We need a tracked crawler that inspects large drains, culverts and harbour bottoms, dry or under water. Our customers are survey crews and university hydraulics groups, who now send divers or wait for a pipe to be drained. They want all-round video with its own light, a close look from the crown of the pipe down to the floor ahead, and a plot of the pipe's section. It has to work in pipes from 900 mm bore upward, and steer itself back when it starts to climb the wall.

It must work 30 m deep and from -5 to 40 °C, in salt water and silt, for 5 hours on a charge. It should do at least 10 m a minute and climb a 30 degree slipway with 2 kg of the customer's own sensors on board. Two people handle it, so keep it under 25 kg without those sensors. It is lowered level through a 600 x 750 mm hatch. If it gets stuck, the crew hauls it out backwards; their winch slips at 580 N. It plugs into our existing tether: three twisted pairs, a six-pin plug with an M12 x 1 locking sleeve. The console puts 24 V on one pair while running is allowed, and the stop button has to work even if the software hangs.

We'll build 60 a year. We're a small machine shop with a laser cutter, and can have plastic parts printed outside. We can look after one mould tool for the whole product, not a set of them.

The designer's answer:

## What the pipe, the water and the winch ask

- **Depth:** 30 m of water is 0.3 MPa. Every sealed unit is to be tested at 0.45 MPa.
- **Slope:** I plan on 20 kg plus 2 kg of sensors, 216 N. A 30 degree slope takes 216 x sin 30 = 108 N, before silt and tether drag.
- **Energy:** 5 h at an estimated mean of 55 W is 275 Wh.
- **Recovery:** 580 N astern, through the structure and not the cable.
- **Staying down:** the robot must stay heavy in water, or the tracks lose their grip.

## Layout: what crawls, what floats, what turns

| Choice | Taken | Alternative, and why it loses |
|---|---|---|
| Running gear | Two belts, 110 mm wide, 327 mm on the ground: 720 cm² | Four wheels, 174 mm across and 110 wide, sunk 10 mm: an 81 mm chord each, 356 cm². Half the support in silt |
| Dry space | One small tube hull inside covers that flood | A sealed body. The deck section alone encloses about 7.0 litres against the tube's 2.1; the extra 4.9 kg of lift takes about half of the 9 kg that I estimate the robot weighs in water |
| Track motors | In the front sprockets | In the hull. Two 100 mm gearmotors do not fit end to end across a 112 mm bore; lengthwise they need bevel gears and the battery's room |
| View | Two 185 degree cameras, the front one in a tilting hood | One pan-and-tilt head: two sealed moving axes, and its own body hides the view astern |

The small front wheel sits low and the small rear one high, with two 140 mm road wheels between. The robot is 640 mm long over the stern hoop, 532 wide over the side spikes and 264 high with the hood shut.

## Tracks that swallow grit

Lugs 33 mm wide inside the belt run in the 35 mm gap between paired wheel discs, so every wheel guides the belt. The same lugs drive it, in twelve pockets of the sprocket drum. A groove through the pockets takes the silt that the lugs press out, and a fixed scraper ploughs it.

Rated torque is 3.36 N m a side. At the belt's 42.5 mm pitch radius that is 79 N, or 158 N for both, against 108 N for the slope. At 56 rpm the robot does 0.25 m/s. The drum runs on two 50 x 65 mm bearings on a hollow spindle round the motor, so belt pull never reaches the gearhead. The motor brake, 0.1 N m through 80:1, holds about 8 N m at the drum.

A stone under the belt must not tear it, so the rear idler gives way. Peak torque of 6.4 N m pulls 151 N in the belt, which puts 151 x 1.91 = 288 N on the idler. The recoil spring is caged at 23 mm x 18 N/mm = 414 N, so driving does not move it. At its full 16 mm of travel it pushes with about 700 N and frees 30 mm of belt. One M8 draw screw sets the tension.

## A dry tube and wet covers

The hull is 118 mm outside with a 3 mm wall. Hoop stress at depth is 0.3 x 118 / (2 x 3) = 6 MPa. Each cap has two O-rings. Two cross frames carry the tube, both tracks and the nose. They rise through the deck as pads with four M5 threads for the sensors, and as two lifting lugs, each designed for 230 N. With 25 kg and the sensors they carry 265 N together, and lifting over people asks four times that, 1060 N. Even on one lug alone this puts only 1060 / (2 x 5 x 10) = 11 MPa in the metal beside its eye. The frame's arch over the tube governs: as a bar with free ends, 148 mm long and 16 high, it sees 1060 x 148 / 4 / (10 x 16² / 6) = 92 MPa against some 240, so they hold.

The stern hoop ties the tracks together and takes the winch. With its ends free to turn, the bar sees about 39 MPa. A simple sum for the inner plates' narrowest neck gives about 70 MPa, against some 240 for 6061-T6.

## The hood and its lens

The hood lifts 60 degrees. The front lens turns from 35 degrees up to 25 down and moves 70 mm forward; two lamps tilt with it. A crank and link lift it, since open gears would grind silt. Even 0.5 kg at 100 mm asks only 0.5 N m. The linkage multiplies torque by at least 1.26, so the crank needs 0.4 N m, and the motor is rated at 1.6. Its brake holds 0.004 x 500 = 2 N m at the crank.

## Materials and processes at 60 a year

| Pieces | Material | Process, and what it asks |
|---|---|---|
| Plates, frames, cheeks, hoop | 6061-T6, anodised | Laser-cut, then drilled and reamed; flat shapes |
| Hull tube, caps, drums, hubs, discs, housings | 6061-T6, anodised or hard anodised | Turned; bearing seats cut together where they can be |
| Idler yokes, braces | 6061-T6 | Milled |
| Axles, seal sleeves, hood shaft, spikes | 316 | Turned, the hood shaft ground; seal lands hard chromed |
| Nose, deck, belly, tail, hood, tray | PA12 | Nylon powder printing; bosses and pockets need no tool |
| Belts | NBR on an aramid ply | Pressed in the one mould; the right belt is the left turned round |
| Hood bushes, bogie rollers, screw guides | Acetal | Turned |
| Hood link | Phosphor bronze | Laser-cut, reamed |
| Recoil springs | 304 | Coiled, pressed solid |
| Circuit boards | FR4 | Etched, reflowed |

Bought: gearmotors, bearings, seals, cameras, domes, lamps, sonar, computer, modem, battery, connectors and fasteners, and the laser scanner and zinc anodes, which are not in the model yet.

## Wiring and the stop button

The sonar screws into the rear cap. Every other unit outside the hull ends in a wet-mateable plug, so the hull is wired, shut and leak-tested first. Leads to the hood and the tail have slack loops.

The console's 24 V holds in a relay whose contact breaks the drive contactor's coil circuit. No software is involved, and a broken pair also stops the robot. The brakes then close by their springs while video stays on. The other tether pairs carry data and charging.

## Building and servicing it

Frames go on the tube, then the front cap, the electronics tray, the battery and the rear cap. The nose plates, deck, nose cover, hood and tail follow. Then the track frames bolt on, with four M5 screws and two dowels a side, and the belly cover and stern hoop come last. With the idler drawn forward and the outer plate off, a belt is walked on from the side.

## Check against the brief

- **900 mm pipe:** met. With the belts on the wall, the lowest spike clears it by about 5 mm. Below about 800 mm the spikes and belt edges touch first.
- **Hatch, 600 x 750:** 532 x 640 as modelled. With the hull one battery cell longer it is about 710, which leaves 20 mm at each end; to be checked once that hull is drawn.
- **Under 25 kg:** planned at 20. My estimates of the groups add up to nearly 22, and the larger battery with its longer hull adds about 1, the laser scanner and zinc anodes a little more; to be weighed.
- **30 m, -5 to 40 °C:** to be tested under pressure and cold. How hot the motors and the hull get in a dry pipe at 40 °C has to be worked out. The wheel and drum bearings have extra clearance because aluminium shrinks onto them.
- **5 hours:** missed with a cold or worn battery, met with a new, warm one if the mean draw is 55 W (302 Wh gives 5.5 h). That margin is thin, and a pack at -5 °C gives less; to be tested. At 80% of its charge, cold or worn, it lasts 4.4 h, so it must grow from 24 cells to 36, which fill a hull one cell longer and weigh about 0.6 kg more. That is 453 Wh, or 6.6 h at 80%. Where the rear frame, the tail, the sonar and the hoop then go has to be worked out.
- **10 m a minute:** met on paper, with 15 at the motors' rated 24 V, about 15 x 21.6 / 24 = 13.5 at the battery's nominal voltage, and 15 x 18 / 24 = 11 when it is nearly flat, at 18 V. This is why the gearheads are 80:1. With 100:1 the robot would pull 198 N instead of 158, but a nearly flat battery would drop it to 9, a miss. To be tested.
- **30 degrees with 2 kg:** open. With a robot of 25 kg, 158 N stands against 27 x 9.81 x sin 30 = 132 N. Whether the other 26 N covers the drag of belts, seals, bearings, silt and tether has to be worked out. Grip needs a friction of tan 30 = 0.58, which a slimy slipway may not give; to be tested, and if the belts slip, their ribs must change.
- **580 N recovery:** stresses are low on paper; to be pull-tested. With the power gone the brakes hold, so the belts must slide.
- **All-round view:** partly met. With the hood lifted 35 degrees the lenses look straight ahead and astern, but the robot's own tracks, hoop and sonar hide part of the view. With the hood shut, a strip of floor ahead is lost. Two lamps shine ahead and one astern; light to the sides is to be tested, and if it is too weak, side lamps must be added. A question to the buyer: is it enough that the front lens films what the tracks hide before the robot gets there, or are side cameras needed?
- **Crown to floor:** met for aim. In a 900 mm pipe the lens points at the crown 0.9 m ahead and at the floor 0.6 m ahead; sharpness to be tested.
- **Pipe section:** missed in a dry pipe, since the profiling sonar at the stern needs water. For dry pipes a sealed, eye-safe laser scanner must be added on the tail's roof, tilted so that its sweep reaches the floor behind the sonar and the hoop; its accuracy and draw have to be worked out. Under water the plots are to be tested; the hoop's legs shade a little of them.
- **Steering off the wall:** tilt sensor and track speeds; to be tested.
- **Stop, tether:** met by the relay and a six-pin M12 x 1 socket.
- **60 a year, one mould:** one mould is met, since only the belts need it. 60 a year is not shown until the shop's hours for each robot are added up.

A trade-off I accept: the road wheels have no suspension. Salt water stays open: stainless screws in aluminium need a freshwater rinse after salt, but that only slows the corrosion. Zinc anodes must be added.

To the buyer: the model that follows still lacks the larger battery with its longer hull, the laser scanner and the zinc anodes. We release nothing for building until all three are in and you have answered the question on side cameras.

design.py (build123d, millimetres) builds the pieces and their assembly, and ends with product, the parts list, where each made piece names the folder of its shop programs. Its other words: bodies: what moves as one, the first standing still; joins: how the copies of a body hold; joints: a tree, each at 0 in the pose drawn; stops: copies that meet at the end of a range; loops: pins that close a linkage; couples: gears, screws, belts and cables; rolls: how it runs on the floor; springs: their two ends; cables: drawn only; order: each copy with the way it comes from, and how far; show: about six seconds of the product at work; along: threaded on before the wire is fixed; bends: pressed aside as the other moves; yearly: how many are made in a year; spec: the ratings, loads, sizes and flows of such a product; drives: what moves each axis; tools: tool points with their payload. Part 1 of 4:

FILE: design.py
"""An amphibious tracked pipe inspection robot.

x runs across (the left track is at +x), y rearward from midway between the road wheels, z up from the floor.
"""
from math import acos, atan, atan2, cos, degrees, dist, hypot, radians, sin, tan
from typing import NamedTuple

from build123d import *


X, Y, Z = (1, 0, 0), (0, 1, 0), (0, 0, 1)
NX, NY, NZ = (-1, 0, 0), (0, -1, 0), (0, 0, -1)
UP = (Align.CENTER, Align.CENTER, Align.MIN)
DOWN = (Align.CENTER, Align.CENTER, Align.MAX)
SIDES = LEFT, RIGHT = 1, -1

# Metric screws to ISO 261, 273 and 10642
PITCH = {2.5: 0.45, 3: 0.5, 4: 0.7, 5: 0.8, 6: 1, 8: 1.25}
CLEARANCE = {3: 3.4, 4: 4.5, 5: 5.5, 6: 6.6, 8: 9}
SINK = 2.24
EDGE = 0.5  # lead-in on shafts and bores
SLIP, RUN, PRESS = 0.02, 0.06, 0.08  # off or on the shaft's diameter
NIP = 0.02  # off the seats of turning outer rings (N7) and of dowels


def polar(radius, angle, about=(0, 0)):
    return about[0] + radius * cos(radians(angle)), about[1] + radius * sin(radians(angle))


def ring_of(count, circle, first=0, about=(0, 0)):
    return [polar(circle / 2, first + k * 360 / count, about) for k in range(count)]


def stepped(z, *steps, edge=EDGE, bore=False):
    """Corners (diameter, z) of a row of steps (diameter, length) from z on, with every outer edge chamfered."""
    way, corners = -1 if bore else 1, []
    for k, (d, length) in enumerate(steps):
        drop = [way * (d - steps[j][0]) / 2 if 0 <= j < len(steps) else 2 * edge for j in (k - 1, k + 1)]
        first, last = [min(edge, round(0.5 * v, 2)) if v > 0 else 0 for v in drop]
        corners += [(d - 2 * way * first, z), (d, z + first)] if first else [(d, z)]
        z += length
        corners += [(d, z - last), (d - 2 * way * last, z)] if last else [(d, z)]
    return corners


class Bore(NamedTuple):
    """A hole from its mouth along a direction. A blind thread is drilled three pitches deeper than it is tapped."""
    kind: str
    d: float
    at: tuple
    along: tuple
    depth: float
    blind: bool = False
    sink: float = 0
    pitch: float = 0

    @property
    def drilled(self):
        return self.depth + 3 * self.pitch * self.blind

    @property
    def end(self):
        return tuple(a + self.depth * b for a, b in zip(self.at, self.along))


def plain(d, at, along, depth, blind=False):
    return Bore("drill", d, at, along, depth, blind)


def clear(m, at, along, depth, sunk=False):
    return Bore("drill", CLEARANCE[m], at, along, depth, sink=round(SINK * m, 2) * sunk)


def reamed(d, at, along, depth, blind=False):
    return Bore("ream", d, at, along, depth, blind, sink=d + 2 * 0.3)


def tapped(m, at, along, depth, blind=True, pitch=None):
    return Bore("tap", m, at, along, depth, blind, pitch=pitch or PITCH[m])


# ---------------------------------------------------------------- Track layout; places are (y, z), x is for the left track
BELT_WIDTH, BELT_MID, CARCASS = 110, 182.5, 5
RIBS, RIB_HIGH, RIB_BASE, RIB_CREST, FIRST_RIB = 55, 12, (16, 106), (4.5, 74), 162
ROAD_D, SMALL_D = 140, 80
ROAD_Y, END_Y = 94, 233
AXLE_Z = RIB_HIGH + CARCASS + ROAD_D / 2
LIFT = (ROAD_D - SMALL_D) / 2
ROAD = [(-ROAD_Y, AXLE_Z), (ROAD_Y, AXLE_Z)]
DRIVE, IDLER = (-END_Y, AXLE_Z - LIFT), (END_Y, AXLE_Z + LIFT)
RAMP = 2 * degrees(atan(LIFT / (END_Y - ROAD_Y)))
WRAPS = [(DRIVE, SMALL_D / 2, 90 + RAMP, 270), (ROAD[1], ROAD_D / 2, 270, 270 + RAMP),
         (IDLER, SMALL_D / 2, 270 + RAMP, 450), (ROAD[0], ROAD_D / 2, 90, 90 + RAMP)]
PLATE, BEAM = 6, 12
INNER_X = 137
BEAM_X = INNER_X + PLATE
BEAM_OUT = BEAM_X + BEAM
WHEEL_IN, WHEEL_OUT, DISC = 167, 238, 18
WHEEL_WIDE, WHEEL_MID = WHEEL_OUT - WHEEL_IN, (WHEEL_IN + WHEEL_OUT) / 2
WHEEL_GAP = 1.3
OUTER_X = WHEEL_OUT + WHEEL_GAP
OVAL_X = OUTER_X + PLATE
LUG_R, LUG_HIGH, LUG_WIDE = 5, 4.5, 33  # drive and guide lugs between the discs
PLY, PLY_PIN = (104, 1), 2  # cords on the pitch line, and the marks of the pins that hold them in the mould
TENSION = (-16, 5)  # travel of the idler; right forward it gives the belt 30 of slack, and the lugs need 28 to pass over the discs

# Wheels; each hub is filled with grease between two seals, so that deep water finds no air to squeeze
WHEEL_BEARING = (12, 28, 8)  # ISO 15, 6001
WHEEL_SEALS, SEAL_SUNK = [(16, 30, 7), (12, 30, 7)], 1.5  # DIN 3760, inboard and outboard
SEAL_SEAT = WHEEL_SEALS[0][2] + SEAL_SUNK
WHEEL_CLIP, END_FLOAT = (11.5, 15, 1), 0.2  # DIN 471, 12
HUB_SEAT, HUB_COLLAR, HUB_WAIST, HUB_BORE, HUB_WAY, COLLAR_WIDE = 38, 44, 36, 24, 29, 4
LEAD_D, LEAD_LONG = HUB_SEAT - 0.4, 3
HUB_HALF = [(LEAD_D - 2 * EDGE, 0), (LEAD_D, EDGE), (HUB_SEAT + PRESS, LEAD_LONG), (HUB_SEAT + PRESS, DISC), (HUB_COLLAR - 2 * EDGE, DISC), (HUB_COLLAR, DISC + EDGE)]
HUB_OUTSIDE = HUB_HALF + [(d, WHEEL_WIDE - z) for d, z in reversed(HUB_HALF)]
HUB_STEPS = [(WHEEL_SEALS[0][1], SEAL_SEAT), (HUB_WAY, DISC - SEAL_SEAT), (WHEEL_BEARING[1] - NIP, WHEEL_BEARING[2])]  # the bearings lie behind the discs, which would nip them
HUB_INSIDE = stepped(0, *HUB_STEPS, (HUB_BORE, WHEEL_WIDE - 2 * (DISC + WHEEL_BEARING[2])), *reversed(HUB_STEPS), bore=True)
HUB_GROOVE = (HUB_WAIST, DISC + COLLAR_WIDE, WHEEL_WIDE - 2 * (DISC + COLLAR_WIDE))
BEARING_ENDS = [WHEEL_IN + DISC, WHEEL_OUT - DISC - WHEEL_BEARING[2]]
WHEEL_CLIP_X = WHEEL_OUT - DISC + END_FLOAT
DISC_INSIDE = stepped(0, (HUB_SEAT, DISC), bore=True)
ROAD_OUTSIDE, IDLER_OUTSIDE = stepped(0, (ROAD_D, DISC)), stepped(0, (SMALL_D, DISC))
FACE_GROOVE = (106, 122, 3)  # inner and outer diameter, depth
BACK_POCKET, IDLER_POCKET = (48, 132, 13), (48, 72, 14)
WINDOWS, WINDOW_R, WINDOW_HALF, WINDOW_CORNER = 5, (25, 45, 48), 20, 4.5
KEY_HOLE = [plain(7, (54, 0, BACK_POCKET[2]), Z, DISC - BACK_POCKET[2])]  # in line in both discs, it lets a key through to the upper foot screws
WHEEL_TURN = [24, 18]

# Axles, from the outer face of the inner plate; they are hard chromed for the seals
AXLE_PILOT, AXLE_SHOULDER, AXLE_NECK, AXLE_TIP = 12, 22, WHEEL_SEALS[0][0], 8
SHORT = 0.3  # a pilot ends short of its plate's far face
NECK_X, NECK_END, NECK_LEAD = WHEEL_IN - 2 - BEAM_X, BEARING_ENDS[0] - BEAM_X, (14.4, 2.2)  # the lead-in opens the seal's lips
TIP_X = OUTER_X + PLATE - SHORT - BEAM_X
THRUST_WASHER = (8.4, 16, 1.6)  # ISO 7089, M8; it spreads the axle spike's pull over the outer plate
JOURNAL, JOURNAL_END = WHEEL_BEARING[0] - SLIP, OUTER_X - THRUST_WASHER[2]
CLIP_SEAT = (WHEEL_CLIP[0], WHEEL_CLIP_X - 0.05 - BEAM_X, WHEEL_CLIP[2] + 0.1)
SEAL_LAND, SEAL_LAND_X, LAND_CONE = 11.9, 225, 1  # the outboard seal's land lies under the journal's size, so that the bearings pass over its chrome


def wheel_axle(start, root, journal_end, tip):
    """Outline of an axle: its root in the frame, shoulder, neck, journal, the seal's land as far as an x, and its tip."""
    inner = stepped(start, root, (AXLE_SHOULDER, NECK_X - start - root[1]), (AXLE_NECK, 1), edge=0.3)[:-2]
    outer = stepped(SEAL_LAND_X - BEAM_X, (SEAL_LAND, journal_end - SEAL_LAND_X), tip, edge=0.3)[2:]
    journal = [(JOURNAL, NECK_END), (JOURNAL, SEAL_LAND_X - LAND_CONE - BEAM_X), (SEAL_LAND, SEAL_LAND_X - BEAM_X)]
    return inner + [(AXLE_NECK, NECK_END - NECK_LEAD[1]), (NECK_LEAD[0], NECK_END)] + journal + outer


ROAD_AXLE = wheel_axle(SHORT, (AXLE_PILOT - SLIP, BEAM - SHORT), JOURNAL_END, (AXLE_TIP - RUN, THRUST_WASHER[2] + PLATE - SHORT))
ROAD_AXLE_HOLES = [tapped(5, (0, 0, SHORT), Z, 12), tapped(5, (0, 0, TIP_X), NZ, 13)]

# The idler's axle slides in a slot of each plate and is clamped to neither: a groove guides it inboard, and its spike clamps a washer to its own end
SLIDE_PLAY, IDLER_FLANGE, END_STUD = 0.3, (18, 4), (5, 6.5)
IDLER_SLOT, IDLER_END = WHEEL_BEARING[0] + SLIDE_PLAY, OVAL_X + SLIDE_PLAY
IDLER_GROOVE = (JOURNAL, -PLATE - SLIDE_PLAY / 2, PLATE + SLIDE_PLAY)
IDLER_AXLE = wheel_axle(IDLER_GROOVE[1] - IDLER_FLANGE[1], (IDLER_FLANGE[0], IDLER_FLANGE[1] + IDLER_GROOVE[2]), IDLER_END, END_STUD)
IDLER_STUD = (END_STUD[0], PITCH[END_STUD[0]], IDLER_END - BEAM_X + 1.3, IDLER_END - BEAM_X + END_STUD[1])
ARM_SEAT, ARM_PLAY = 5, 0.5  # both arms of the yoke bear on one plane, so far from the axis: a notch inboard, and a flat outboard
INNER_ARM, OUTER_ARM = (149, 161), (OUTER_X + ARM_PLAY, OVAL_X - 0.3)
IDLER_FLATS = [(19, (0, NECK_X + 1)), (2 * ARM_SEAT, (OUTER_X - BEAM_X, IDLER_END - BEAM_X))]
IDLER_NOTCH = (INNER_ARM[0] - ARM_PLAY - BEAM_X, INNER_ARM[1] + ARM_PLAY - BEAM_X)
IDLER_AXLE_HOLES = [clear(5, (IDLER_FLATS[0][0] / 2, 0, sum(INNER_ARM) / 2 - BEAM_X), NX, IDLER_FLATS[0][0])]
WIDE_WASHER = (5.3, 15, 1.2)  # ISO 7093, M5

# Spikes and the pins that carry them
TIP_D, FLAT_FROM = 1.6, 4  # each spike has two flats for a spanner


class Spike(NamedTuple):
    """An ogive on a round band, with its thread and its size across the flats."""
    d: float
    long: float
    band: float
    across: float
    m: float
    stud: float = 0

    @property
    def outline(self):
        rise, run = (self.d - TIP_D) / 2, self.long - self.band
        foot = stepped(-self.stud, *[(self.m, self.stud)] * bool(self.stud), (self.d, self.band), edge=0.6)[:-2]
        return foot + [(self.d, self.band), (TIP_D, self.long, (run ** 2 + rise ** 2) / (2 * rise))]

    @property
    def relief(self):
        return self.m - 1.5 * PITCH[self.m], -2, 2

    @property
    def thread(self):
        return self.m, PITCH[self.m], -self.stud, -2


AXLE_SPIKE, GUARD_SPIKE, IDLER_SPIKE = Spike(12, 15, 5.5, 10, 5, 15), Spike(9, 19, 7, 7, 5, 14), Spike(9, 19, 7, 7, END_STUD[0])
IDLER_SPIKE_HOLE = [tapped(IDLER_SPIKE.m, (0, 0, 0), Z, 6.5)]
PIN_D, TIE_D = 15, 10
GUARD = polar(ROAD_D / 2 + 10, 195, ROAD[0])
TIE = (173, AXLE_Z)
BRACE_Y, BRACE, LEG = 10, 16, 15
TAB_PIN, SCRAPER = (BRACE_Y, 125), (BRACE_Y, 48)
PIN_LONG, TIE_LONG, SCRAPER_LONG = WHEEL_OUT - BEAM_OUT, OUTER_X - BEAM_X, (WHEEL_WIDE - LEG) / 2
GUARD_PIN, TIE_ROD, SCRAPER_BAR = stepped(0, (PIN_D, PIN_LONG)), stepped(0, (TIE_D, TIE_LONG)), stepped(0, (PIN_D, SCRAPER_LONG))
GUARD_PIN_HOLES = [tapped(5, (0, 0, 0), Z, 16), tapped(5, (0, 0, PIN_LONG), NZ, 16)]
TIE_ROD_HOLES = [tapped(5, (0, 0, 0), Z, 12), tapped(5, (0, 0, TIE_LONG), NZ, 12)]
SCRAPER_HOLES = [tapped(5, (0, 0, SCRAPER_LONG), NZ, SCRAPER_LONG, blind=False)]

# Recoil: a spring between the rear wheel's discs pushes the idler back by a yoke, as far as the draw screw lets it. That screw sets the belt's
# tension, and its head lifts off the guide when grit gets under the belt. The spring, 18 N/mm, is caged at 410 N; the peak drive pull puts 288 N
# on the idler, and the full recoil, which frees 30 of belt, takes 700 N. Places are (x, y)
RECOIL_WIRE, RECOIL_D, RECOIL_COILS, RECOIL_FREE, RECOIL_LONG = 3.5, 18, 24, 145, 122
RECOIL_Y = BRACE_Y + BRACE / 2
DRAW, DRAW_LONG, DRAW_HEAD, DRAW_NUT, DRAW_BORE = 8, 200, (13, 5.3), (13, 9.2), 8.2
GUIDE_SEAT, GUIDE_NOSE = 12, (16, 25)  # the nose brings the screw's head out to where a spanner reaches it over the outer plate
DRAW_Y = BRACE_Y - BRACE / 2 - GUIDE_NOSE[1]
GUIDE_OUTSIDE = stepped(SHORT - BRACE, (GUIDE_SEAT + PRESS, BRACE - SHORT), GUIDE_NOSE)
GUIDE_INSIDE = stepped(SHORT - BRACE, (DRAW_BORE, BRACE - SHORT + GUIDE_NOSE[1]), edge=0.3, bore=True)
YOKE, YOKE_SHANK, YOKE_BAR, YOKE_CORNER = 12, 27, (178, 189), 4.5
YOKE_SEAT = RECOIL_Y + RECOIL_LONG
NUT_Y, NUT_WINDOW = YOKE_SEAT + 12, (DRAW_NUT[0] + 0.6, 12)  # the lock nut lies captive in it
ARM_Y = IDLER[0] - ARM_SEAT
YOKE_OUTLINE = [(WHEEL_MID - YOKE_SHANK / 2, YOKE_BAR[0], YOKE_CORNER), (WHEEL_MID - YOKE_SHANK / 2, YOKE_SEAT, 2), (WHEEL_MID + YOKE_SHANK / 2, YOKE_SEAT, 2),
                (WHEEL_MID + YOKE_SHANK / 2, YOKE_BAR[0], YOKE_CORNER), (OUTER_ARM[1], YOKE_BAR[0], 6), (OUTER_ARM[1], ARM_Y, 0.5), (OUTER_ARM[0], ARM_Y, 0.5),
                (OUTER_ARM[0], YOKE_BAR[1], YOKE_CORNER), (INNER_ARM[1], YOKE_BAR[1], YOKE_CORNER), (INNER_ARM[1], ARM_Y, 0.5), (INNER_ARM[0], ARM_Y, 0.5), (INNER_ARM[0], YOKE_BAR[0], 10)]
YOKE_HOLES = [plain(DRAW_BORE, (WHEEL_MID, YOKE_SEAT, YOKE / 2), Y, YOKE_BAR[1] - YOKE_SEAT), tapped(5, (sum(INNER_ARM) / 2, ARM_Y, YOKE / 2), NY, 13)]

# A bogie roller backs the ground run ahead of the front wheel; the belt's lugs pass through its waist
ROLLER_D, ROLLER_WAIST, ROLLER_PIN, ROLLER_SHOULDER, ROLLER_PLAY = 28, 17, 12, (18, 3), 0.25
ROLLER = (-162, RIB_HIGH + CARCASS + ROLLER_D / 2 + 0.5)
ROLLER_X = BEAM_OUT + ROLLER_SHOULDER[1] + ROLLER_PLAY
ROLLER_AXLE = stepped(0, ROLLER_SHOULDER, (ROLLER_PIN - RUN, PIN_LONG - ROLLER_SHOULDER[1]), edge=0.3)
ROLLER_LONG = WHEEL_OUT - ROLLER_PLAY - ROLLER_X
ROLLER_OUTSIDE, ROLLER_INSIDE = stepped(ROLLER_X, (ROLLER_D, ROLLER_LONG), edge=1), stepped(ROLLER_X, (ROLLER_PIN + 0.2, ROLLER_LONG), bore=True)
ROLLER_GROOVE = (ROLLER_WAIST, WHEEL_IN + DISC, WHEEL_WIDE - 2 * DISC)

# ---------------------------------------------------------------- Hub drive, along x


class Gland(NamedTuple):
    """A cable gland: thread, pitch and length, hexagon, height, bore, and the seat that it needs."""
    m: float
    pitch: float
    thread: float
    across: float
    high: float
    bore: float
    seat: float


class Header(NamedTuple):
    """A shrouded header for a keyed crimp plug: its sizes, the wall of its shroud, and how far the mated plug stands out."""
    wide: float
    thick: float
    high: float
    wall: float
    proud: float

    @property
    def top(self):
        return self.high + self.proud


# Each sealed unit has a wiring room. Its cable is pushed through the slack gland, plugged in the open, and drawn back as the unit is shut.
TRACK_HEADER, HOOD_HEADER, CAMERA_HEADER = Header(15, 5, 6, 0.8, 3), Header(12, 4, 4.5, 0.8, 2.5), Header(6, 3, 3.5, 0.6, 1.5)
GLAND, MOTOR_GLAND = Gland(10, 1, 7, 13, 18, 5.6, 16), Gland(12, 1.5, 8, 15, 22, 7, 18)
HUB_D, HUB_END, HUB_RING, HUB_CONE = 68, 105, 112, 123
HUB_BOSS, HUB_MOAT, HUB_FACE = 28, (38, 2), 50
SPIGOT, SPIGOT_X, MOTOR_BORE, MOTOR_ROOM = 48, 139, 43, 117
HUB_SEAL = (48, 2)  # O-ring, in a rebate
HUB_CAP_OUTSIDE = [(HUB_BOSS - 2, HUB_END), (HUB_BOSS, HUB_END + 1), (HUB_BOSS, HUB_RING), (HUB_FACE, HUB_RING), (HUB_D, HUB_CONE), (HUB_D, BEAM_X - EDGE), (HUB_D - 2 * EDGE, BEAM_X)]
HUB_CAP_INSIDE = [(0, MOTOR_ROOM), (SPIGOT, MOTOR_ROOM), (SPIGOT, BEAM_X - 2.7), (SPIGOT + 3.1, BEAM_X - 2.7), (SPIGOT + 3.1, BEAM_X - 0.3), (SPIGOT + 3.7, BEAM_X)]
HUB_CIRCLE, HUB_SEAT_X, HUB_SPOT = 59, 123, 6
HUB_TURN = 35  # the cable gland points rearward and up
HUB_SCREWS = ring_of(6, HUB_CIRCLE, 30)
GLAND_X, GLAND_FLAT = 131, 32.5
HUB_CAP_HOLES = [clear(3, (*p, HUB_SEAT_X), Z, BEAM_X - HUB_SEAT_X) for p in HUB_SCREWS]
HUB_GLAND_HOLE = [tapped(MOTOR_GLAND.m, (GLAND_FLAT, 0, GLAND_X), NX, 9.5, blind=False, pitch=MOTOR_GLAND.pitch)]
DRUM_BEARING, DRUM_SEAL, DRUM_CLIP = (50, 65, 7), (55, 68, 8), (49, 53.6, 1.5)  # ISO 15 61810, DIN 3760, snap ring SW 50
FLANGE_OUT, MOTOR_X, SPINDLE_END = 165, 220, 226
BACKING = (57, DRUM_SEAL[1] - 0.3, 1)  # passes the water's thrust on the seal to a shoulder in the drum
DRUM_BEARINGS = [180, 214]
SLEEVE_LEAD = (52, 4.5)  # this cone opens the seal's lips
SLEEVE_OUTSIDE = [(DRUM_SEAL[0] - 0.6, FLANGE_OUT), (DRUM_SEAL[0], FLANGE_OUT + 0.3), (DRUM_SEAL[0], DRUM_BEARINGS[0] - SLEEVE_LEAD[1]), (SLEEVE_LEAD[0], DRUM_BEARINGS[0])]
SLEEVE_INSIDE = stepped(FLANGE_OUT, (DRUM_BEARING[0] + SLIP, DRUM_BEARINGS[0] - FLANGE_OUT), edge=0.1, bore=True)
GEARHEAD, MOTOR, BRAKE, MOTOR_PILOT, MOTOR_CIRCLE = (42, 56), (42, 26), (32, 18), (28, 2), 35
OUTPUT, OUTPUT_END, KEY = 12, 240, (4, 7.8)  # keyway to DIN 6885: width, and reach from the axis
SPINDLE_OUTSIDE = stepped(SPIGOT_X, (SPIGOT - SLIP, BEAM_OUT - SPIGOT_X), (HUB_D, FLANGE_OUT - BEAM_OUT), (DRUM_BEARING[0] - SLIP, SPINDLE_END - FLANGE_OUT))
SPINDLE_INSIDE = stepped(SPIGOT_X, (MOTOR_BORE, MOTOR_X - SPIGOT_X), (MOTOR_PILOT[0], SPINDLE_END - MOTOR_X), edge=0.3, bore=True)
CLIP_X = DRUM_BEARINGS[1] + DRUM_BEARING[2] + 0.2
CLIP_GROOVE = (DRUM_CLIP[0], CLIP_X - 0.05, DRUM_CLIP[2] + 0.1)
MOTOR_SCREWS = ring_of(4, MOTOR_CIRCLE, 45)
SPINDLE_FLANGE_HOLES = [tapped(3, (*p, FLANGE_OUT), NZ, FLANGE_OUT - BEAM_OUT, blind=False) for p in HUB_SCREWS]
SPINDLE_END_HOLES = [clear(4, (*p, SPINDLE_END), NZ, SPINDLE_END - MOTOR_X) for p in MOTOR_SCREWS]
POCKETS, LUG_POCKET, POCKET_CORNER, POCKET_FLOOR = 12, (WHEEL_WIDE - 2 * DISC, 12.5), 3, 35  # their outer ends guide the belt as the discs do
SILT_WIDE, SILT_ROOT = 13, 63  # a groove through the middle of all pockets takes the silt that the lugs press out of them
SILT_GROOVE = (SILT_ROOT, WHEEL_MID - SILT_WIDE / 2, SILT_WIDE)
DRUM_X, DRUM_SKIRT = BEAM_OUT + 2, HUB_D + 1  # the skirt runs over the spindle's flange: a labyrinth, packed with grease, that keeps grit from the seal
DRUM_SHOULDER, DRUM_WAIST, SEAL_SHOULDER = DRUM_BEARINGS[0] + DRUM_BEARING[2], 58, WHEEL_IN + DRUM_SEAL[2] + BACKING[2]
CAP_BORE, CAP_BORE_X = 66, DRUM_BEARINGS[1] + DRUM_BEARING[2]  # wider than the bearing, which passes without scoring it
MOUTH, MOUTH_X = 70, 229  # wider where the screw holes break in, so that they do not cut the O-ring; the cap sits on its floor, which takes the water's thrust
DRUM_OUTSIDE = stepped(DRUM_X, (SMALL_D, WHEEL_OUT - DRUM_X))
DRUM_SEAT = DRUM_BEARING[1] - NIP
DRUM_INSIDE = [*stepped(DRUM_X, (DRUM_SKIRT, WHEEL_IN - DRUM_X), bore=True)[:2], (DRUM_SKIRT, WHEEL_IN - 1.5), (DRUM_SEAL[1], WHEEL_IN),
               *stepped(WHEEL_IN, (DRUM_SEAL[1], SEAL_SHOULDER - WHEEL_IN), (DRUM_SEAT, DRUM_SHOULDER - SEAL_SHOULDER), (DRUM_WAIST, DRUM_BEARINGS[1] - DRUM_SHOULDER), (DRUM_SEAT, 1), bore=True)[2:-2],
               (DRUM_SEAT, CAP_BORE_X - 1), (CAP_BORE, CAP_BORE_X), *stepped(CAP_BORE_X, (CAP_BORE, MOUTH_X - CAP_BORE_X), (MOUTH, WHEEL_OUT - MOUTH_X), bore=True)[2:]]
CAP_SCREW_X, CAP_SCREWS, CAP_SUNK = 232.5, (45, 135, 225, 315), 0.4  # the heads lie so far under the belt
DRUM_HOLES = [Bore("drill", CLEARANCE[3], (*polar(SMALL_D / 2, a), CAP_SCREW_X), (*polar(-1, a), 0), 8, sink=3 * SINK + 2 * CAP_SUNK) for a in CAP_SCREWS]
CONE_ROOT, CONE_FACE, CONE_END = 58, 51, 251
CAP_START, DOG_X = CAP_BORE_X + 0.3, 231.5
CAP_SEAL, CAP_PLAY = (63, 2), 0.15
CAP_OUTSIDE = stepped(CAP_START, (CAP_BORE - CAP_PLAY, MOUTH_X - CAP_START), (MOUTH - CAP_PLAY, WHEEL_OUT - MOUTH_X)) + [(CONE_ROOT, WHEEL_OUT), (CONE_FACE, CONE_END - EDGE), (CONE_FACE - 2 * EDGE, CONE_END)]
CAP_INSIDE = [(58, CAP_START), (57, CAP_START + EDGE), (57, SPINDLE_END + 1), (45, SPINDLE_END + 1), (45, DOG_X), (0, DOG_X)]
CAP_GROOVE = (CAP_SEAL[0], 224, 2.8)
CAP_HOLES = [tapped(3, (*polar(MOUTH / 2, a), CAP_SCREW_X), (*polar(-1, a), 0), 8.5) for a in CAP_SCREWS]
DOG, DOG_CORNER, DOG_PLAY = (34, 20, 8), 5, 0.2
DOG_POCKET = (DOG[0] + 2 * DOG_PLAY, DOG[1] + 2 * DOG_PLAY, DOG[2] + 1.5)
DOG_BORE = [reamed(OUTPUT, (0, 0, DOG[2]), NZ, DOG[2])]
DOG_HOLES = [tapped(4, (-DOG[0] / 2, 0, DOG[2] / 2), X, (DOG[0] - OUTPUT) / 2 + 0.5, blind=False)]

# A blade on the beam scrapes the drum where the belt leaves it free, and its finger ploughs the silt groove; places are (x, radius)
BLADE, BLADE_TURN, BLADE_GAP, BLADE_BACK, BLADE_END, FINGER, BLADE_SCREWS = 10, 50, 1, 61, WHEEL_OUT - 2, SILT_WIDE - 3, (46, 56)
BLADE_EDGE, FINGER_TIP = SMALL_D / 2 + BLADE_GAP, SILT_ROOT / 2 + BLADE_GAP
BLADE_OUTLINE = [(BEAM_OUT, BLADE_EDGE, 0.5), (WHEEL_MID - FINGER / 2, BLADE_EDGE, 0.5), (WHEEL_MID - FINGER / 2, FINGER_TIP, 1), (WHEEL_MID + FINGER / 2, FINGER_TIP, 1),
                 (WHEEL_MID + FINGER / 2, BLADE_EDGE, 0.5), (BLADE_END, BLADE_EDGE, 1), (BLADE_END, BLADE_EDGE + 6, 3), (WHEEL_IN + 8, BLADE_BACK, 10), (BEAM_OUT, BLADE_BACK, 0.5)]
BLADE_HOLES = [tapped(4, (BEAM_OUT, radius, BLADE / 2), X, 10) for radius in BLADE_SCREWS]
BLADE_SCREWS_AT = [polar(radius, BLADE_TURN, DRIVE) for radius in BLADE_SCREWS]

# ---------------------------------------------------------------- Pressure hull, inside the fairings
HULL_Z, TUBE_D, TUBE_BORE, TUBE_FRONT, TUBE_REAR = 172, 118, 112, -86, 104
FRAME, FOOT_Z, FOOT_SCREWS, FOOT_DOWEL, DOWEL = 10, (116, 146), (129, 140), 121.5, 4  # a key passes over the recoil spring to both screws
FRAME_Y = [TUBE_FRONT + FRAME / 2, TUBE_REAR - FRAME / 2]
TUBE_LONG = TUBE_REAR - TUBE_FRONT - 0.3
TUBE_OUTSIDE = stepped(0, (TUBE_D - 0.1, TUBE_LONG))
TUBE_INSIDE = [(TUBE_BORE + 1.4, 0), (TUBE_BORE, 2), (TUBE_BORE, TUBE_LONG - 2), (TUBE_BORE + 1.4, TUBE_LONG)]
LID_D, LID_FLANGE, LID_SPIGOT, LID_WEB, LID_RECESS = 137, 7, 14, 10, 100
LID_SEAL = (108, 2.5)
LID_OUTSIDE = stepped(-LID_SPIGOT, (TUBE_BORE - 0.08, LID_SPIGOT), (LID_D, LID_FLANGE))
LID_FLOOR = LID_FLANGE - LID_WEB
LID_INSIDE = [(LID_RECESS + 2 * EDGE, -LID_SPIGOT), (LID_RECESS, EDGE - LID_SPIGOT), (LID_RECESS, LID_FLOOR), (0, LID_FLOOR)]
LID_GROOVES = [(LID_SEAL[0], z, 3.4) for z in (-11.5, -6)]
LID_CIRCLE = 129
LID_SCREWS = ring_of(6, LID_CIRCLE)


class Connector(NamedTuple):
    """A wet-mateable bulkhead socket and its plug: stud, hexagon and its height, threaded nose and its end, the plug's diameter and its end."""
    stud: float
    across: float
    flange: float
    nose: float
    nose_end: float
    d: float
    end: float


SMALL, LARGE, FINE = Connector(10, 14, 5, 12, 15, 15, 36), Connector(14, 19, 6, 16, 17, 20, 38), 1  # all their threads have this fine pitch
ELBOW = (10, 31, 18)  # the large plug's tail: diameter, height over the cap, reach
MOTOR_SOCKETS = [(side * 36, -20) for side in SIDES]
FRONT_SOCKETS = {"head lamps": (24, 34), "front camera": (-24, 34), "hood motor": (-38, 8), "payload": (0, 42)}
REAR_SOCKETS = {"tether": (43, 0), "switch": (28, 30), "rear camera": (-43, 0), "tail lamp": (-28, 30)}
VENT, SONAR_STUD = (0, 39), (16, 1.5)
TRAY_POSTS = [(-16, -30), (16, -30), (0, 2)]
LID_HOLES = [clear(4, (*p, LID_FLANGE), NZ, LID_FLANGE) for p in LID_SCREWS]
JACK_HOLES = [tapped(4, (*p, LID_FLANGE), NZ, LID_FLANGE, blind=False) for p in ring_of(2, LID_CIRCLE, 30)]  # two of the cap's own screws push it off the frame


def ports(m, places, pitch=FINE):
    return [tapped(m, (*p, LID_FLANGE), NZ, LID_WEB, blind=False, pitch=pitch) for p in places]


FRONT_LID_HOLES = LID_HOLES + JACK_HOLES + ports(LARGE.stud, MOTOR_SOCKETS) + ports(SMALL.stud, FRONT_SOCKETS.values())
TRAY_HOLES = [tapped(3, (*p, LID_FLOOR), Z, 6) for p in TRAY_POSTS]
REAR_LID_HOLES = LID_HOLES + JACK_HOLES + ports(SMALL.stud, [(-x, z) for x, z in [*REAR_SOCKETS.values(), VENT]]) + ports(SONAR_STUD[0], [(0, 0)], SONAR_STUD[1])
CHEEK_X, CHEEK = 59, 8
CHEEK_MID, CHEEK_OUT, CHEEK_LEGS = CHEEK_X + CHEEK / 2, CHEEK_X + CHEEK, (124, 214)
DECK_SCREW, BELLY_SCREW_X, TAIL_SCREWS = (57, 229), 92, [(73, 194), (79, 128)]
PAD_HALF, PAD_TOP, PAYLOAD_X = 30, 248, 22  # each frame rises through the deck as a pad with two M5 threads for the payload
LIFTING_EYE, LIFTING_Z, LUG_HALF, LUG_TOP = 10, 252, 10, 261  # and as a lug, by which the robot is carried and lowered level
FRAME_HALF = [(16, 102, 10), (70, FOOT_Z[0], 10), (INNER_X, FOOT_Z[0], 1), (INNER_X, FOOT_Z[1], 1), (98, FOOT_Z[1], 10), (83, 192, 10), (73, 220, 10),
              (66, DECK_SCREW[1], 3), (49, DECK_SCREW[1], 10), (PAD_HALF, 238, 3), (PAD_HALF, PAD_TOP, 1), (LUG_HALF, PAD_TOP, 2), (LUG_HALF, LUG_TOP, 9)]
FRAME_OUTLINE = FRAME_HALF + [(-x, z, r) for x, z, r in reversed(FRAME_HALF)]
FRAME_EYES, FRAME_EYE = [(side * x, z) for side in SIDES for x, z in ((106, 132), (78, 156))], 8
FRAME_FACE_HOLES = ([tapped(4, (x, HULL_Z + z, FRAME), NZ, FRAME, blind=False) for x, z in LID_SCREWS]
                    + [clear(4, (side * CHEEK_MID, z, FRAME), NZ, FRAME) for side in SIDES for z in CHEEK_LEGS]
                    + [tapped(3, (side * x, z, FRAME), NZ, FRAME, blind=False) for side in SIDES for x, z in TAIL_SCREWS] + [plain(LIFTING_EYE, (0, LIFTING_Z, FRAME), NZ, FRAME)])
FRAME_EDGE_HOLES = [hole for side in SIDES for hole in (
    *[tapped(5, (side * INNER_X, z, FRAME / 2), (-side, 0, 0), 12) for z in FOOT_SCREWS], reamed(DOWEL - NIP, (side * INNER_X, FOOT_DOWEL, FRAME / 2), (-side, 0, 0), 11, blind=True),
    tapped(3, (side * DECK_SCREW[0], DECK_SCREW[1], FRAME / 2), NY, 7), tapped(3, (side * BELLY_SCREW_X, FOOT_Z[0], FRAME / 2), Y, 7),
    tapped(5, (side * PAYLOAD_X, PAD_TOP, FRAME / 2), NY, 10))]

# ---------------------------------------------------------------- Track frame; outlines are (y, z, corner radius)
SILL = 78
BEAM_SCREWS, BRACE_SCREWS = [(-67, 100), (61, 97)], [(BRACE_Y, 112), (BRACE_Y, 130)]
BLOCK_Y, BLOCK_Z, BLOCK_PITCH = 220, 135, 28
BLOCK_SCREWS = [(BLOCK_Y + way * BLOCK_PITCH / 2, BLOCK_Z) for way in SIDES]
SLOT_R = IDLER_SLOT / 2
SLOT_FRONT, SLOT_REAR, SLOT_LOW, SLOT_TOP = IDLER[0] + TENSION[0] - SLOT_R, IDLER[0] + TENSION[1] + SLOT_R, IDLER[1] - SLOT_R, IDLER[1] + SLOT_R
PLATE_END, REAR_EYELET = 253, (219, 86)
INNER_OUTLINE = [(-154, 92, 15), (-147, SILL, 8), (225, SILL, 3), (240, 92, 10), (PLATE_END, 106, 5), (PLATE_END, SLOT_LOW, 2), (SLOT_FRONT, SLOT_LOW, SLOT_R), (SLOT_FRONT, SLOT_TOP, SLOT_R),
                 (PLATE_END, SLOT_TOP, 2), (PLATE_END, 128, 5), (238, 146, 12), (196, 146, 10), (180, 112, 10), (134, 112, 10), (116, FOOT_Z[1], 8), (-112, FOOT_Z[1], 10)]
INNER_BUMPS, EYELET = [(*ROAD[0], 13), (*ROAD[1], 13), (*REAR_EYELET, 10)], 8
INNER_WINDOWS, INNER_WINDOW = [(-36, 126), (55, 126)], (56, 18)
BEAM_OUTLINE = [(*polar(HUB_D / 2, 280, DRIVE), 0), (-153, 23.5, 7), (-153, 39.5, 7), (-186, 39.5, 7), (-176, 56, 4), (-164, 57, 6), (-152, SILL, 8), (110, SILL, 6), (110, 106, 6),
                (21, 106, 6), (20, 139, 6), (0, 139, 6), (-1, 112, 6), (-90, 112, 4), (-94, 126, 6), (-140, 126, 30), (*polar(HUB_D / 2, 100, DRIVE), 0)]
BEAM_EYES, BEAM_EYE = [(-30, 94), (32, 93)], 9
BEAM_HOLES = ([reamed(AXLE_PILOT, (*p, BEAM), NZ, BEAM) for p in ROAD] + [tapped(4, (*p, BEAM), NZ, BEAM, blind=False) for p in BEAM_SCREWS]
              + [clear(5, (*p, BEAM), NZ, BEAM) for p in BRACE_SCREWS + [GUARD, ROLLER]] + [clear(3, (*p, BEAM), NZ, BEAM) for p in ring_of(6, HUB_CIRCLE, 30 + HUB_TURN, DRIVE)]
              + [clear(4, (*p, BEAM), NZ, BEAM) for p in BLADE_SCREWS_AT])
STRAP = (213, SLOT_TOP + 6)  # the slot is open ahead for the yoke's arm, and a strap closes it over the axle
OUTER_OUTLINE = [(-139, 94, 20), (-134, SILL, 8), (228, SILL, 6), (246, 71, 6), (256, SILL + 2, 6), (268, 82, 10), (266, 113, 8), (257, 114, 3), (250, STRAP[1], 10), (*STRAP, 4),
                 (STRAP[0], SLOT_TOP, 1), (SLOT_REAR, SLOT_TOP, SLOT_R), (SLOT_REAR, SLOT_LOW, SLOT_R), (160, SLOT_LOW, 6), (154, 116, 6),
                 (66, 116, 10), (60, 134, 14), (34, 142, 30), (-7, 142, 6), (-21, 116, 6), (-123, 116, 3)]
OUTER_EYE = ((241, 101), 9)
OUTER_HOLES = [reamed(AXLE_TIP, (*p, PLATE), NZ, PLATE) for p in ROAD] + [clear(5, (*p, PLATE), NZ, PLATE) for p in (TIE, TAB_PIN)]
OVAL, OVAL_FIELDS, OVAL_STEP = (131, 20.5, 15), [(122, 17, 11), (103, 8.5, 7)], 0.6  # half length, half height, end radius
OVAL_SEAT = PLATE - len(OVAL_FIELDS) * OVAL_STEP
OVAL_HOLES = [clear(AXLE_SPIKE.m, (y, 0, OVAL_SEAT), NZ, OVAL_SEAT) for y, _ in ROAD] + [plain(3, (y, 5.5, OVAL_SEAT), NZ, OVAL_SEAT) for y in (-66, 66)]
BRACE_OUTLINE = [(BEAM_OUT, 104, 1), (WHEEL_MID - LEG / 2, 104, 8), (WHEEL_MID - LEG / 2, 40, 2), (WHEEL_MID + LEG / 2, 40, 2), (WHEEL_MID + LEG / 2, 104, 8),
                 (OUTER_X, 116, 1), (OUTER_X, 134, 1), (BEAM_OUT, 138, 1)]  # (x, z, radius)
BRACE_HOLES = ([tapped(5, (BEAM_OUT, z, BRACE / 2), X, 13.5) for _, z in BRACE_SCREWS]
               + [tapped(5, (OUTER_X, TAB_PIN[1], BRACE / 2), NX, 11), tapped(5, (WHEEL_MID + LEG / 2, SCRAPER[1], BRACE / 2), NX, LEG, blind=False)])
BRACE_SEAT = [reamed(GUIDE_SEAT, (WHEEL_MID, IDLER[1], BRACE), NZ, BRACE)]
BLOCK, HOOP_X, HOOP_PITCH = (33, 44, 14), 111, 30  # the block lies on the plate's inboard face and carries the hoop
BLOCK_START, BLOCK_TOP = BLOCK_Y - BLOCK[1] / 2, BLOCK_Z + BLOCK[2] / 2
BLOCK_OUTLINE = [(x, way * BLOCK[1] / 2, radius) for x, way, radius in ((INNER_X, -1, 1), (INNER_X, 1, 1), (INNER_X - BLOCK[0], 1, 4), (INNER_X - BLOCK[0], -1, 4))]
BLOCK_HOLES = [tapped(4, (HOOP_X, way * HOOP_PITCH / 2, BLOCK[2]), NZ, BLOCK[2], blind=False) for way in SIDES]
BLOCK_EDGE_HOLES = [tapped(5, (INNER_X, way * BLOCK_PITCH / 2, BLOCK[2] / 2), NX, 12) for way in SIDES]

# The stern hoop guards the sonar, ties the tracks together, and takes the tether's grip and the recovery line in its eye; places are (x, y)
HOOP, HOOP_LEG, HOOP_BAR, HOOP_EYE = 8, (HOOP_X - 9, HOOP_X + 9), (316, 338), (14, 335)  # the legs stand 7.5 clear of the belts, which wander 1.5
HOOP_HALF = [(HOOP_LEG[0], HOOP_BAR[0], 15), (HOOP_LEG[0], BLOCK_START, 3), (HOOP_LEG[1], BLOCK_START, 3), (HOOP_LEG[1], HOOP_BAR[1], 30), (24, HOOP_BAR[1], 10), (9, 350, 10)]
HOOP_OUTLINE = HOOP_HALF + [(-x, y, r) for x, y, r in reversed(HOOP_HALF)]
HOOP_HOLES = [clear(4, (side * HOOP_X, BLOCK_Y + way * HOOP_PITCH / 2, HOOP), NZ, HOOP) for side in SIDES for way in SIDES]


def inner_holes(side):
    """The inner plate's holes, all drilled from the face toward the hull."""
    z, way = (0, Z) if side == LEFT else (PLATE, NZ)
    return ([clear(5, (*p, z), way, PLATE, sunk=True) for p in ROAD + [TIE]] + [clear(4, (*p, z), way, PLATE, sunk=True) for p in BEAM_SCREWS]
            + [clear(5, (*p, z), way, PLATE) for p in BRACE_SCREWS + BLOCK_SCREWS + [(y, h) for y in FRAME_Y for h in FOOT_SCREWS]]
            + [reamed(DOWEL + 0.05, (y, FOOT_DOWEL, z), way, PLATE) for y in FRAME_Y])


# ---------------------------------------------------------------- Fairings, which flood freely
WALL, SEAM = 3, 0.3
RIM = 2  # the nose's rim runs on past the crease, so that it ends blunt
CHINE_Z, SKIRT = 114, 2


class Station(NamedTuple):
    """A section of the body: its y at the chine and its lean, then (x, z) of chine, waist and shoulder, and the height of the crown."""
    y: float
    lean: float
    chine: tuple
    waist: tuple
    shoulder: tuple
    crown: float


SNOUT = Station(-222, 0, (68.5, 138), (69, 159), (68.5, 179), 180)
CREASE = Station(-182, 0.6, (122, CHINE_Z + SKIRT + SEAM), (120, 158), (103, 209), 247)
STERN = Station(114, 0, (116, CHINE_Z + SKIRT + SEAM), (116, 165), (89, 229), 247)
TRANSOM = Station(280, 0, (56, 138), (58, 170), (50, 202), 210)
CHINE_BLEND = (0.5, 14)  # the nose's chine is sharp at the snout and round at the crease
KEEL_HALF, KEEL_FRONT, KEEL_REAR, KEEL_TRANSOM = 22, (-100, 91), 97, 132
BELLY_LAND, BOSS, SPOT, SEAT = 12, 11, 6.5, 4  # bosses for the M3 screws
HATCH = 44
LAMP, LAMP_POCKET, LAMP_WALL, LAMP_FLOOR = (12, 20), 83, -151, 191
LAMP_WELL = (64, -181)  # x and y to which the pocket's floor is open for the lamp and its lead
NOSE_SCREW = (-118, 220)
CHEEK_SLOT = (-219, -199)  # y at which the slot for a cheek ends square, in the chin and in the crown
MOTOR_PORT = (-200, -130, 133)  # notch in the deck's side for a motor cable, and for the driver that closes the hood's linkage
TRANSOM_WALL, SONAR, SONAR_END = 4, 40, 308
TAIL_CAMERA, TAIL_LAMP, TAIL_SOCKET, TAIL_SWITCH, PANEL_HOLE = (-37, 184), (-20, 199), (37, 184), (37, 154), 12.2

# ---------------------------------------------------------------- Hood and its drive
PIVOT, SHAFT_D, HOOD_LIFT = (-241, 159), 12, 60
HOOD_HALF, EAR_X, EAR_R, ARCH_Z, HOOD_WALL = 43, 33, 13, 174, 4
RIDGE_KNEE, EDGE_KNEE, HOOD_SLOPE, RIDGE_TOP_Y, EDGE_TOP_Y, APEX = (-260, 184), (-245, 180), 36.5, -158, -139, (-145, 264)
RIDGE_TOP = (RIDGE_TOP_Y, RIDGE_KNEE[1] + (RIDGE_TOP_Y - RIDGE_KNEE[0]) * tan(radians(HOOD_SLOPE)))
EDGE_TOP = (EDGE_TOP_Y, EDGE_KNEE[1] + (EDGE_TOP_Y - EDGE_KNEE[0]) * tan(radians(HOOD_SLOPE)))
BEAK = (RIDGE_KNEE[0] - 6, RIDGE_KNEE[1] - 12)
HOOD_REAR, HOOD_HEEL = (-99, 254), 248  # the heel's underside leaves the rear corners 2 thick
HOOD_SIDE = [(-275, 190, 0), (-252, PIVOT[1] - EAR_R, 16), (PIVOT[0] + EAR_R, PIVOT[1] - EAR_R, EAR_R), (PIVOT[0] + EAR_R, 178, 3), (-207, 178, 0), (-112, 238, 0), (-108, HOOD_HEEL, 0),
             (HOOD_REAR[0], HOOD_HEEL, 0), (HOOD_REAR[0], 270, 0), (-275, 270, 0)]
WING_ROOT = [EDGE_TOP, (EDGE_TOP_Y, EDGE_TOP[1] - 1.6), (-110, HOOD_HEEL), (HOOD_REAR[0] - 2, HOOD_HEEL + 1), (HOOD_REAR[0] - 2, 253.5)]
WING_TIP_X, WING_TIP = 93, [(-114, 226), (-114, 224.5), (-112, 222.5), (-107, 223.5), (-108, 226.5)]
BROW, BROW_D, BROW_EYE = [(41, -114, 249), (97, -112, 221)], 4, (7, 6)
REST, REST_GAP = (20, 4), 0.5  # a pad that meets the deck before the wings do
BUSH_D, BUSH_FLANGE, COLLAR_D, COLLAR_X, CAP_THICK = 16, 19, 25, 48, 7
EAR_HOLES = [Bore("ream", BUSH_D, (HOOD_HALF, *PIVOT), NX, 2 * HOOD_HALF)]
BUSH_OUTSIDE = stepped(EAR_X, (BUSH_D + PRESS, HOOD_HALF - EAR_X), (BUSH_FLANGE, COLLAR_X - HOOD_HALF - 0.3))
BUSH_INSIDE = stepped(EAR_X, (SHAFT_D + 0.1, COLLAR_X - EAR_X - 0.3), edge=0.3, bore=True)
SHAFT_HALF = CHEEK_OUT + 0.2  # the caps clamp on the shaft's ends, not across the cheeks
SHAFT_OUTSIDE = stepped(-SHAFT_HALF, (SHAFT_D - SLIP, 2 * SHAFT_HALF))
SHAFT_HOLES = [tapped(4, (0, 0, -SHAFT_HALF), Z, 11), tapped(4, (0, 0, SHAFT_HALF), NZ, 11)]
BLEND, CAP_LIP = 2, 0.4  # collar and cap have a round edge, and the cap flares into the cheek
COLLAR_OUTSIDE = [(COLLAR_D - 2 * BLEND, COLLAR_X), (COLLAR_D, COLLAR_X + BLEND, BLEND), (COLLAR_D, CHEEK_X - EDGE), (COLLAR_D - 2 * EDGE, CHEEK_X)]
COLLAR_INSIDE = stepped(COLLAR_X, (SHAFT_D + 0.1, CHEEK_X - COLLAR_X), edge=0.3, bore=True)

DISC_CAP = [(COLLAR_D + 2 * BLEND, 0), (COLLAR_D + 2 * BLEND, CAP_LIP), (COLLAR_D, CAP_LIP + BLEND, -BLEND), (COLLAR_D, CAP_THICK - BLEND), (COLLAR_D - 2 * BLEND, CAP_THICK, BLEND)]
DISC_CAP_HOLE = [clear(4, (0, 0, CAP_THICK), NZ, CAP_THICK, sunk=True)]
BAR_Y, BAR_Z, BAR_SCREWS = (-226, -214), (141, 167), [(-219.5, 148.5), (-219.5, 160.5)]
BAR_HOLES = [tapped(4, (side * CHEEK_X, *p), (-side, 0, 0), 10) for side in SIDES for p in BAR_SCREWS]

# The head lamps point where the lens does, from a bar under the hood whose ends fill the nose's pockets; places are x and the height over the lens's axis
LAMP_BAR_BACK, LAMP_BAR, LAMP_BACK = -50, 8, -53  # along that axis
LAMP_AT, LAMP_SCREW, LAMP_POST = (54, 1), (24, 19), 10
LAMP_BAR_HALF = [(28, 13, 3), (28, -8, 3), (LAMP_WELL[0] - 1, -8, 4), (LAMP_WELL[0] - 1, -1.5, 1), (82, -1.5, 1), (82, 1, 1), (57, 13, 4), (HATCH + 0.5, 13, 1), (HATCH + 0.5, 1, 0.5),
                 (37, 1, 0.5), (37, 25, 5)]
LAMP_BAR_OUTLINE = LAMP_BAR_HALF + [(-x, v, r) for x, v, r in reversed(LAMP_BAR_HALF)]
LAMP_BAR_HOLES = [hole for side in SIDES for hole in (plain(LAMP[0] + 0.1, (side * LAMP_AT[0], LAMP_AT[1], LAMP_BAR), NZ, LAMP_BAR), clear(3, (side * LAMP_SCREW[0], LAMP_SCREW[1], LAMP_BAR), NZ, LAMP_BAR))]
INSERT = (3, 4, 4)  # heat-set, M3

# The four-bar under the hood
POD, CRANK, LINK, HORN = (-166, 156), 29, 68, (50, 33)
HORN_PIN = polar(*HORN, PIVOT)


def crank_angle(lift):
    """Where the crank points when the hood is lifted so far."""
    pin = polar(HORN[0], HORN[1] + lift, PIVOT)
    reach = dist(pin, POD)
    return degrees(atan2(pin[1] - POD[1], pin[0] - POD[0]) + acos((CRANK ** 2 + reach ** 2 - LINK ** 2) / (2 * CRANK * reach)))


CRANK_PIN = polar(CRANK, crank_angle(0), POD)
LINK_ANGLE = degrees(atan2(HORN_PIN[1] - CRANK_PIN[1], HORN_PIN[0] - CRANK_PIN[0]))
POD_FLOOR, POD_MOUTH, POD_MOTOR_X, POD_FACE = -90, -17, 2, 21
POD_TAIL, POD_BORE, POD_COLLAR = (30, 34), 26, 54  # the tail passes through the right cheek, and the collar is screwed to it
POD_ROOM, POD_ROOM_X, POD_FLATS = 40, -46, 46  # the wiring room lies in the collar, whose flats let the hull's plugs pass
POD_SPIGOT, POD_FLANGE, POD_SLEEVE, POD_SLEEVE_BORE = 9, 5, 30, 25  # the lid is a sleeve over the gearhead
HOOD_GEARHEAD, HOOD_MOTOR, HOOD_PILOT, HOOD_OUTPUT = (24, 42), (22, 48), (12, 2), 8
HOOD_RATIO, HOOD_MOTOR_X = 500, POD_MOTOR_X - HOOD_GEARHEAD[1] - HOOD_MOTOR[1]
HOOD_ROTOR, ROTOR_GAP = [(3, 12), (14, 28), (3, 6)], 0.4  # the shaft's end in the brake, the armature, and the end that carries the sun pinion
ROTOR_X = HOOD_MOTOR_X + HOOD_MOTOR[1] - sum(long for _, long in HOOD_ROTOR)
POD_SEAL, POD_LIP = (37.6, 1.5), (HOOD_OUTPUT, HOOD_PILOT[0], 3)
POD_BUSH = (HOOD_OUTPUT + 0.03, HOOD_PILOT[0] + NIP, 12)  # ISO 2795; it takes the link's pull off the gearhead, and backs the seal
POD_BUSH_X = POD_FACE - POD_LIP[2] - POD_BUSH[2]
POD_GLAND_X, POD_GLAND_FLAT, POD_TURN = -36, 25.7, -50  # the gland points rearward and down
POD_SCREWS, POD_FEET, HOOD_MOTOR_SCREWS = ring_of(4, 47, 45 - POD_TURN), ring_of(3, 38, 60), ring_of(2, 18, 90)
POD_OUTSIDE = stepped(-CHEEK_X - POD_TAIL[1], (POD_TAIL[0] - 0.2, POD_TAIL[1]), (POD_COLLAR, POD_MOUTH + CHEEK_X))
POD_INSIDE = [(0, POD_FLOOR), (POD_BORE, POD_FLOOR), (POD_BORE, POD_ROOM_X - 1), (POD_BORE + 2, POD_ROOM_X), (POD_ROOM, POD_ROOM_X), (POD_ROOM, POD_MOUTH - 1.5), (POD_ROOM + 1, POD_MOUTH)]
POD_GLAND_HOLE = [tapped(GLAND.m, (POD_GLAND_FLAT, 0, POD_GLAND_X), NX, 6.5, blind=False, pitch=GLAND.pitch)]
POD_HOLES, POD_FOOT_HOLES = [tapped(3, (*p, POD_MOUTH), NZ, 8) for p in POD_SCREWS], [tapped(3, (*p, -CHEEK_X), Z, 9) for p in POD_FEET]
POD_LID_X, POD_FLANGE_X = POD_MOUTH - POD_SPIGOT, POD_MOUTH + POD_FLANGE
POD_LID_OUTSIDE = stepped(POD_LID_X, (POD_ROOM - RUN, POD_SPIGOT), (POD_COLLAR, POD_FLANGE), (POD_SLEEVE, POD_FACE - POD_FLANGE_X))
POD_LID_INSIDE = stepped(POD_LID_X, (POD_SLEEVE_BORE, POD_MOTOR_X - POD_LID_X), (HOOD_PILOT[0], POD_FACE - POD_MOTOR_X), edge=0.3, bore=True)
POD_LID_GROOVE = (POD_SEAL[0], POD_MOUTH - 6, 2.1)
POD_LID_HOLES = [clear(3, (*p, POD_FLANGE_X), NZ, POD_FLANGE) for p in POD_SCREWS] + [clear(3, (*p, POD_FACE), NZ, POD_FACE - POD_MOTOR_X) for p in HOOD_MOTOR_SCREWS]
CRANK_X, CRANK_THICK, CRANK_ENDS = 24.5, 6, (9, 5.5)
PIN, LINK_THICK, LINK_END = (5.5, 4), 3, 5  # shoulder of a DIN 923 M4 screw
LINK_X, HORN_X = CRANK_X + CRANK_THICK + (PIN[1] - LINK_THICK) / 2, CRANK_X + CRANK_THICK + PIN[1]
CRANK_HOLES = [reamed(HOOD_OUTPUT, (0, 0, CRANK_THICK), NZ, CRANK_THICK), tapped(4, (CRANK, 0, CRANK_THICK), NZ, CRANK_THICK, blind=False)]
CROSS_PIN = (3, 2 * CRANK_ENDS[0])
CROSS_PIN_HOLE = [reamed(CROSS_PIN[0] - NIP, (0, -CRANK_ENDS[0], CRANK_THICK / 2), Y, CROSS_PIN[1])]
FORK_PIN, FORK_RIDGES, HORN_D = (5, 18), 5.08, 13  # ISO 8741, grooved over the half that lies in the hood's wall; a second lug carries its plain end
FORK_X, FORK_LONG = (HOOD_HALF - FORK_PIN[1], HORN_X - PIN[1]), 30
FORK_HOLE = [Bore("ream", FORK_PIN[0], (HOOD_HALF, *HORN_PIN), NX, FORK_PIN[1])]
LINK_HOLES = [reamed(d + 0.1, (x, 0, LINK_THICK), NZ, LINK_THICK) for d, x in ((PIN[0], 0), (FORK_PIN[0], LINK))]
LUG_Z, HORN_TOP = (138, 178), 187
CHEEK_OUTLINE = [(-258, LUG_Z[1], 17), (-258, LUG_Z[0], 19), (-222.5, LUG_Z[0], 0.5), (-219, 143, 5), (-180, 121, 10), (-170, 117, 10), (TUBE_FRONT, 117, 0.5), (TUBE_FRONT, 130, 0.5), (-100, 130, 6), (-100, 208, 6),
                 (TUBE_FRONT, 208, 0.5), (TUBE_FRONT, NOSE_SCREW[1], 0.5), (-126, NOSE_SCREW[1], 3), (-136, 180, 8), (-203, 180, 4.5), (-205, HORN_TOP, 1), (-219, HORN_TOP, 1), (-222, LUG_Z[1], 4.5)]
CABLE_EYE, GROMMET = (-124.5, 152), (28, 32, 36, 1.5)  # bore, groove, flange and lip; a motor's plug passes through it
CHEEK_EYES = [(POD, POD_TAIL[0] + 0.2), (CABLE_EYE, GROMMET[1]), ((-200, 158), 8), ((-116, 192), 8)]
CHEEK_EDGE_HOLES = [tapped(4, (TUBE_FRONT, z, CHEEK / 2), NX, 12) for z in CHEEK_LEGS] + [tapped(3, (*NOSE_SCREW, CHEEK / 2), NY, 7)]


def cheek_holes(side):
    """The holes in a cheek's face, all drilled from outside."""
    z, way = (CHEEK, NZ) if side == LEFT else (0, Z)
    return ([reamed(SHAFT_D, (*PIVOT, z), way, CHEEK)] + [clear(3, (*polar(hypot(u, v), POD_TURN + degrees(atan2(v, u)), POD), z), way, CHEEK) for u, v in POD_FEET]
            + [clear(4, (*p, z), way, CHEEK, sunk=True) for p in BAR_SCREWS] + [plain(10, (*CRANK_PIN, z), way, CHEEK)])  # the last lets a driver reach the link's pin


# Camera pod: z = 0 is the housing's mouth
LENS, LENS_RISE = (-209, 221.5), 35
CAMERA_D, CAMERA_LONG, CAMERA_BORE, CAMERA_MODULE = 19, 48, 10.2, (10, 20)
BEZEL_THREAD, BEZEL_RIM, DOME, DOME_FLANGE, DOME_SEAL = (16, 1, 5), 1.5, 10, (14.6, 2), (10, 1)
BEZEL_NOSE, BEZEL_TAP = 2, 7.5  # a plain nose bears on the glass, so that the tap goes 2.5 pitches past the bezel's thread
BEZEL_END = -(BEZEL_THREAD[2] + BEZEL_NOSE)
DOME_SEAT = BEZEL_END - DOME_FLANGE[1]
CAMERA_FLOOR, CAMERA_ROOM = -28, GLAND.m - GLAND.pitch  # the wiring room, 13 long, lies between this floor and the gland
CAMERA_OUTSIDE = stepped(-CAMERA_LONG, (CAMERA_D, CAMERA_LONG), edge=0.3)
CAMERA_INSIDE = [(CAMERA_ROOM, -CAMERA_LONG), (CAMERA_ROOM, CAMERA_FLOOR), (CAMERA_BORE, CAMERA_FLOOR), (CAMERA_BORE, DOME_SEAT - 0.75), (12.7, DOME_SEAT - 0.75), (12.7, DOME_SEAT), (15, DOME_SEAT), (15, 0)]
CAMERA_HOLES = [tapped(GLAND.m, (0, 0, -CAMERA_LONG), Z, GLAND.thread + 3, blind=False, pitch=GLAND.pitch),
                tapped(BEZEL_THREAD[0], (0, 0, 0), NZ, BEZEL_TAP, blind=False, pitch=BEZEL_THREAD[1])]
BEZEL_GAP = 0.2
BEZEL_OUTSIDE = stepped(BEZEL_END, (DOME_FLANGE[0], BEZEL_NOSE), (BEZEL_THREAD[0], BEZEL_THREAD[2] + BEZEL_GAP), (CAMERA_D, BEZEL_RIM), edge=0.6)
BEZEL_TOP = BEZEL_GAP + BEZEL_RIM
DOME_CENTRE = BEZEL_TOP + 0.5  # the lens ends here, so that the bezel stays out of its 185 degrees
BEZEL_INSIDE = [(DOME + 0.4, BEZEL_END), (DOME + 0.4, BEZEL_TOP - 1.5), (DOME + 3.4, BEZEL_TOP)]
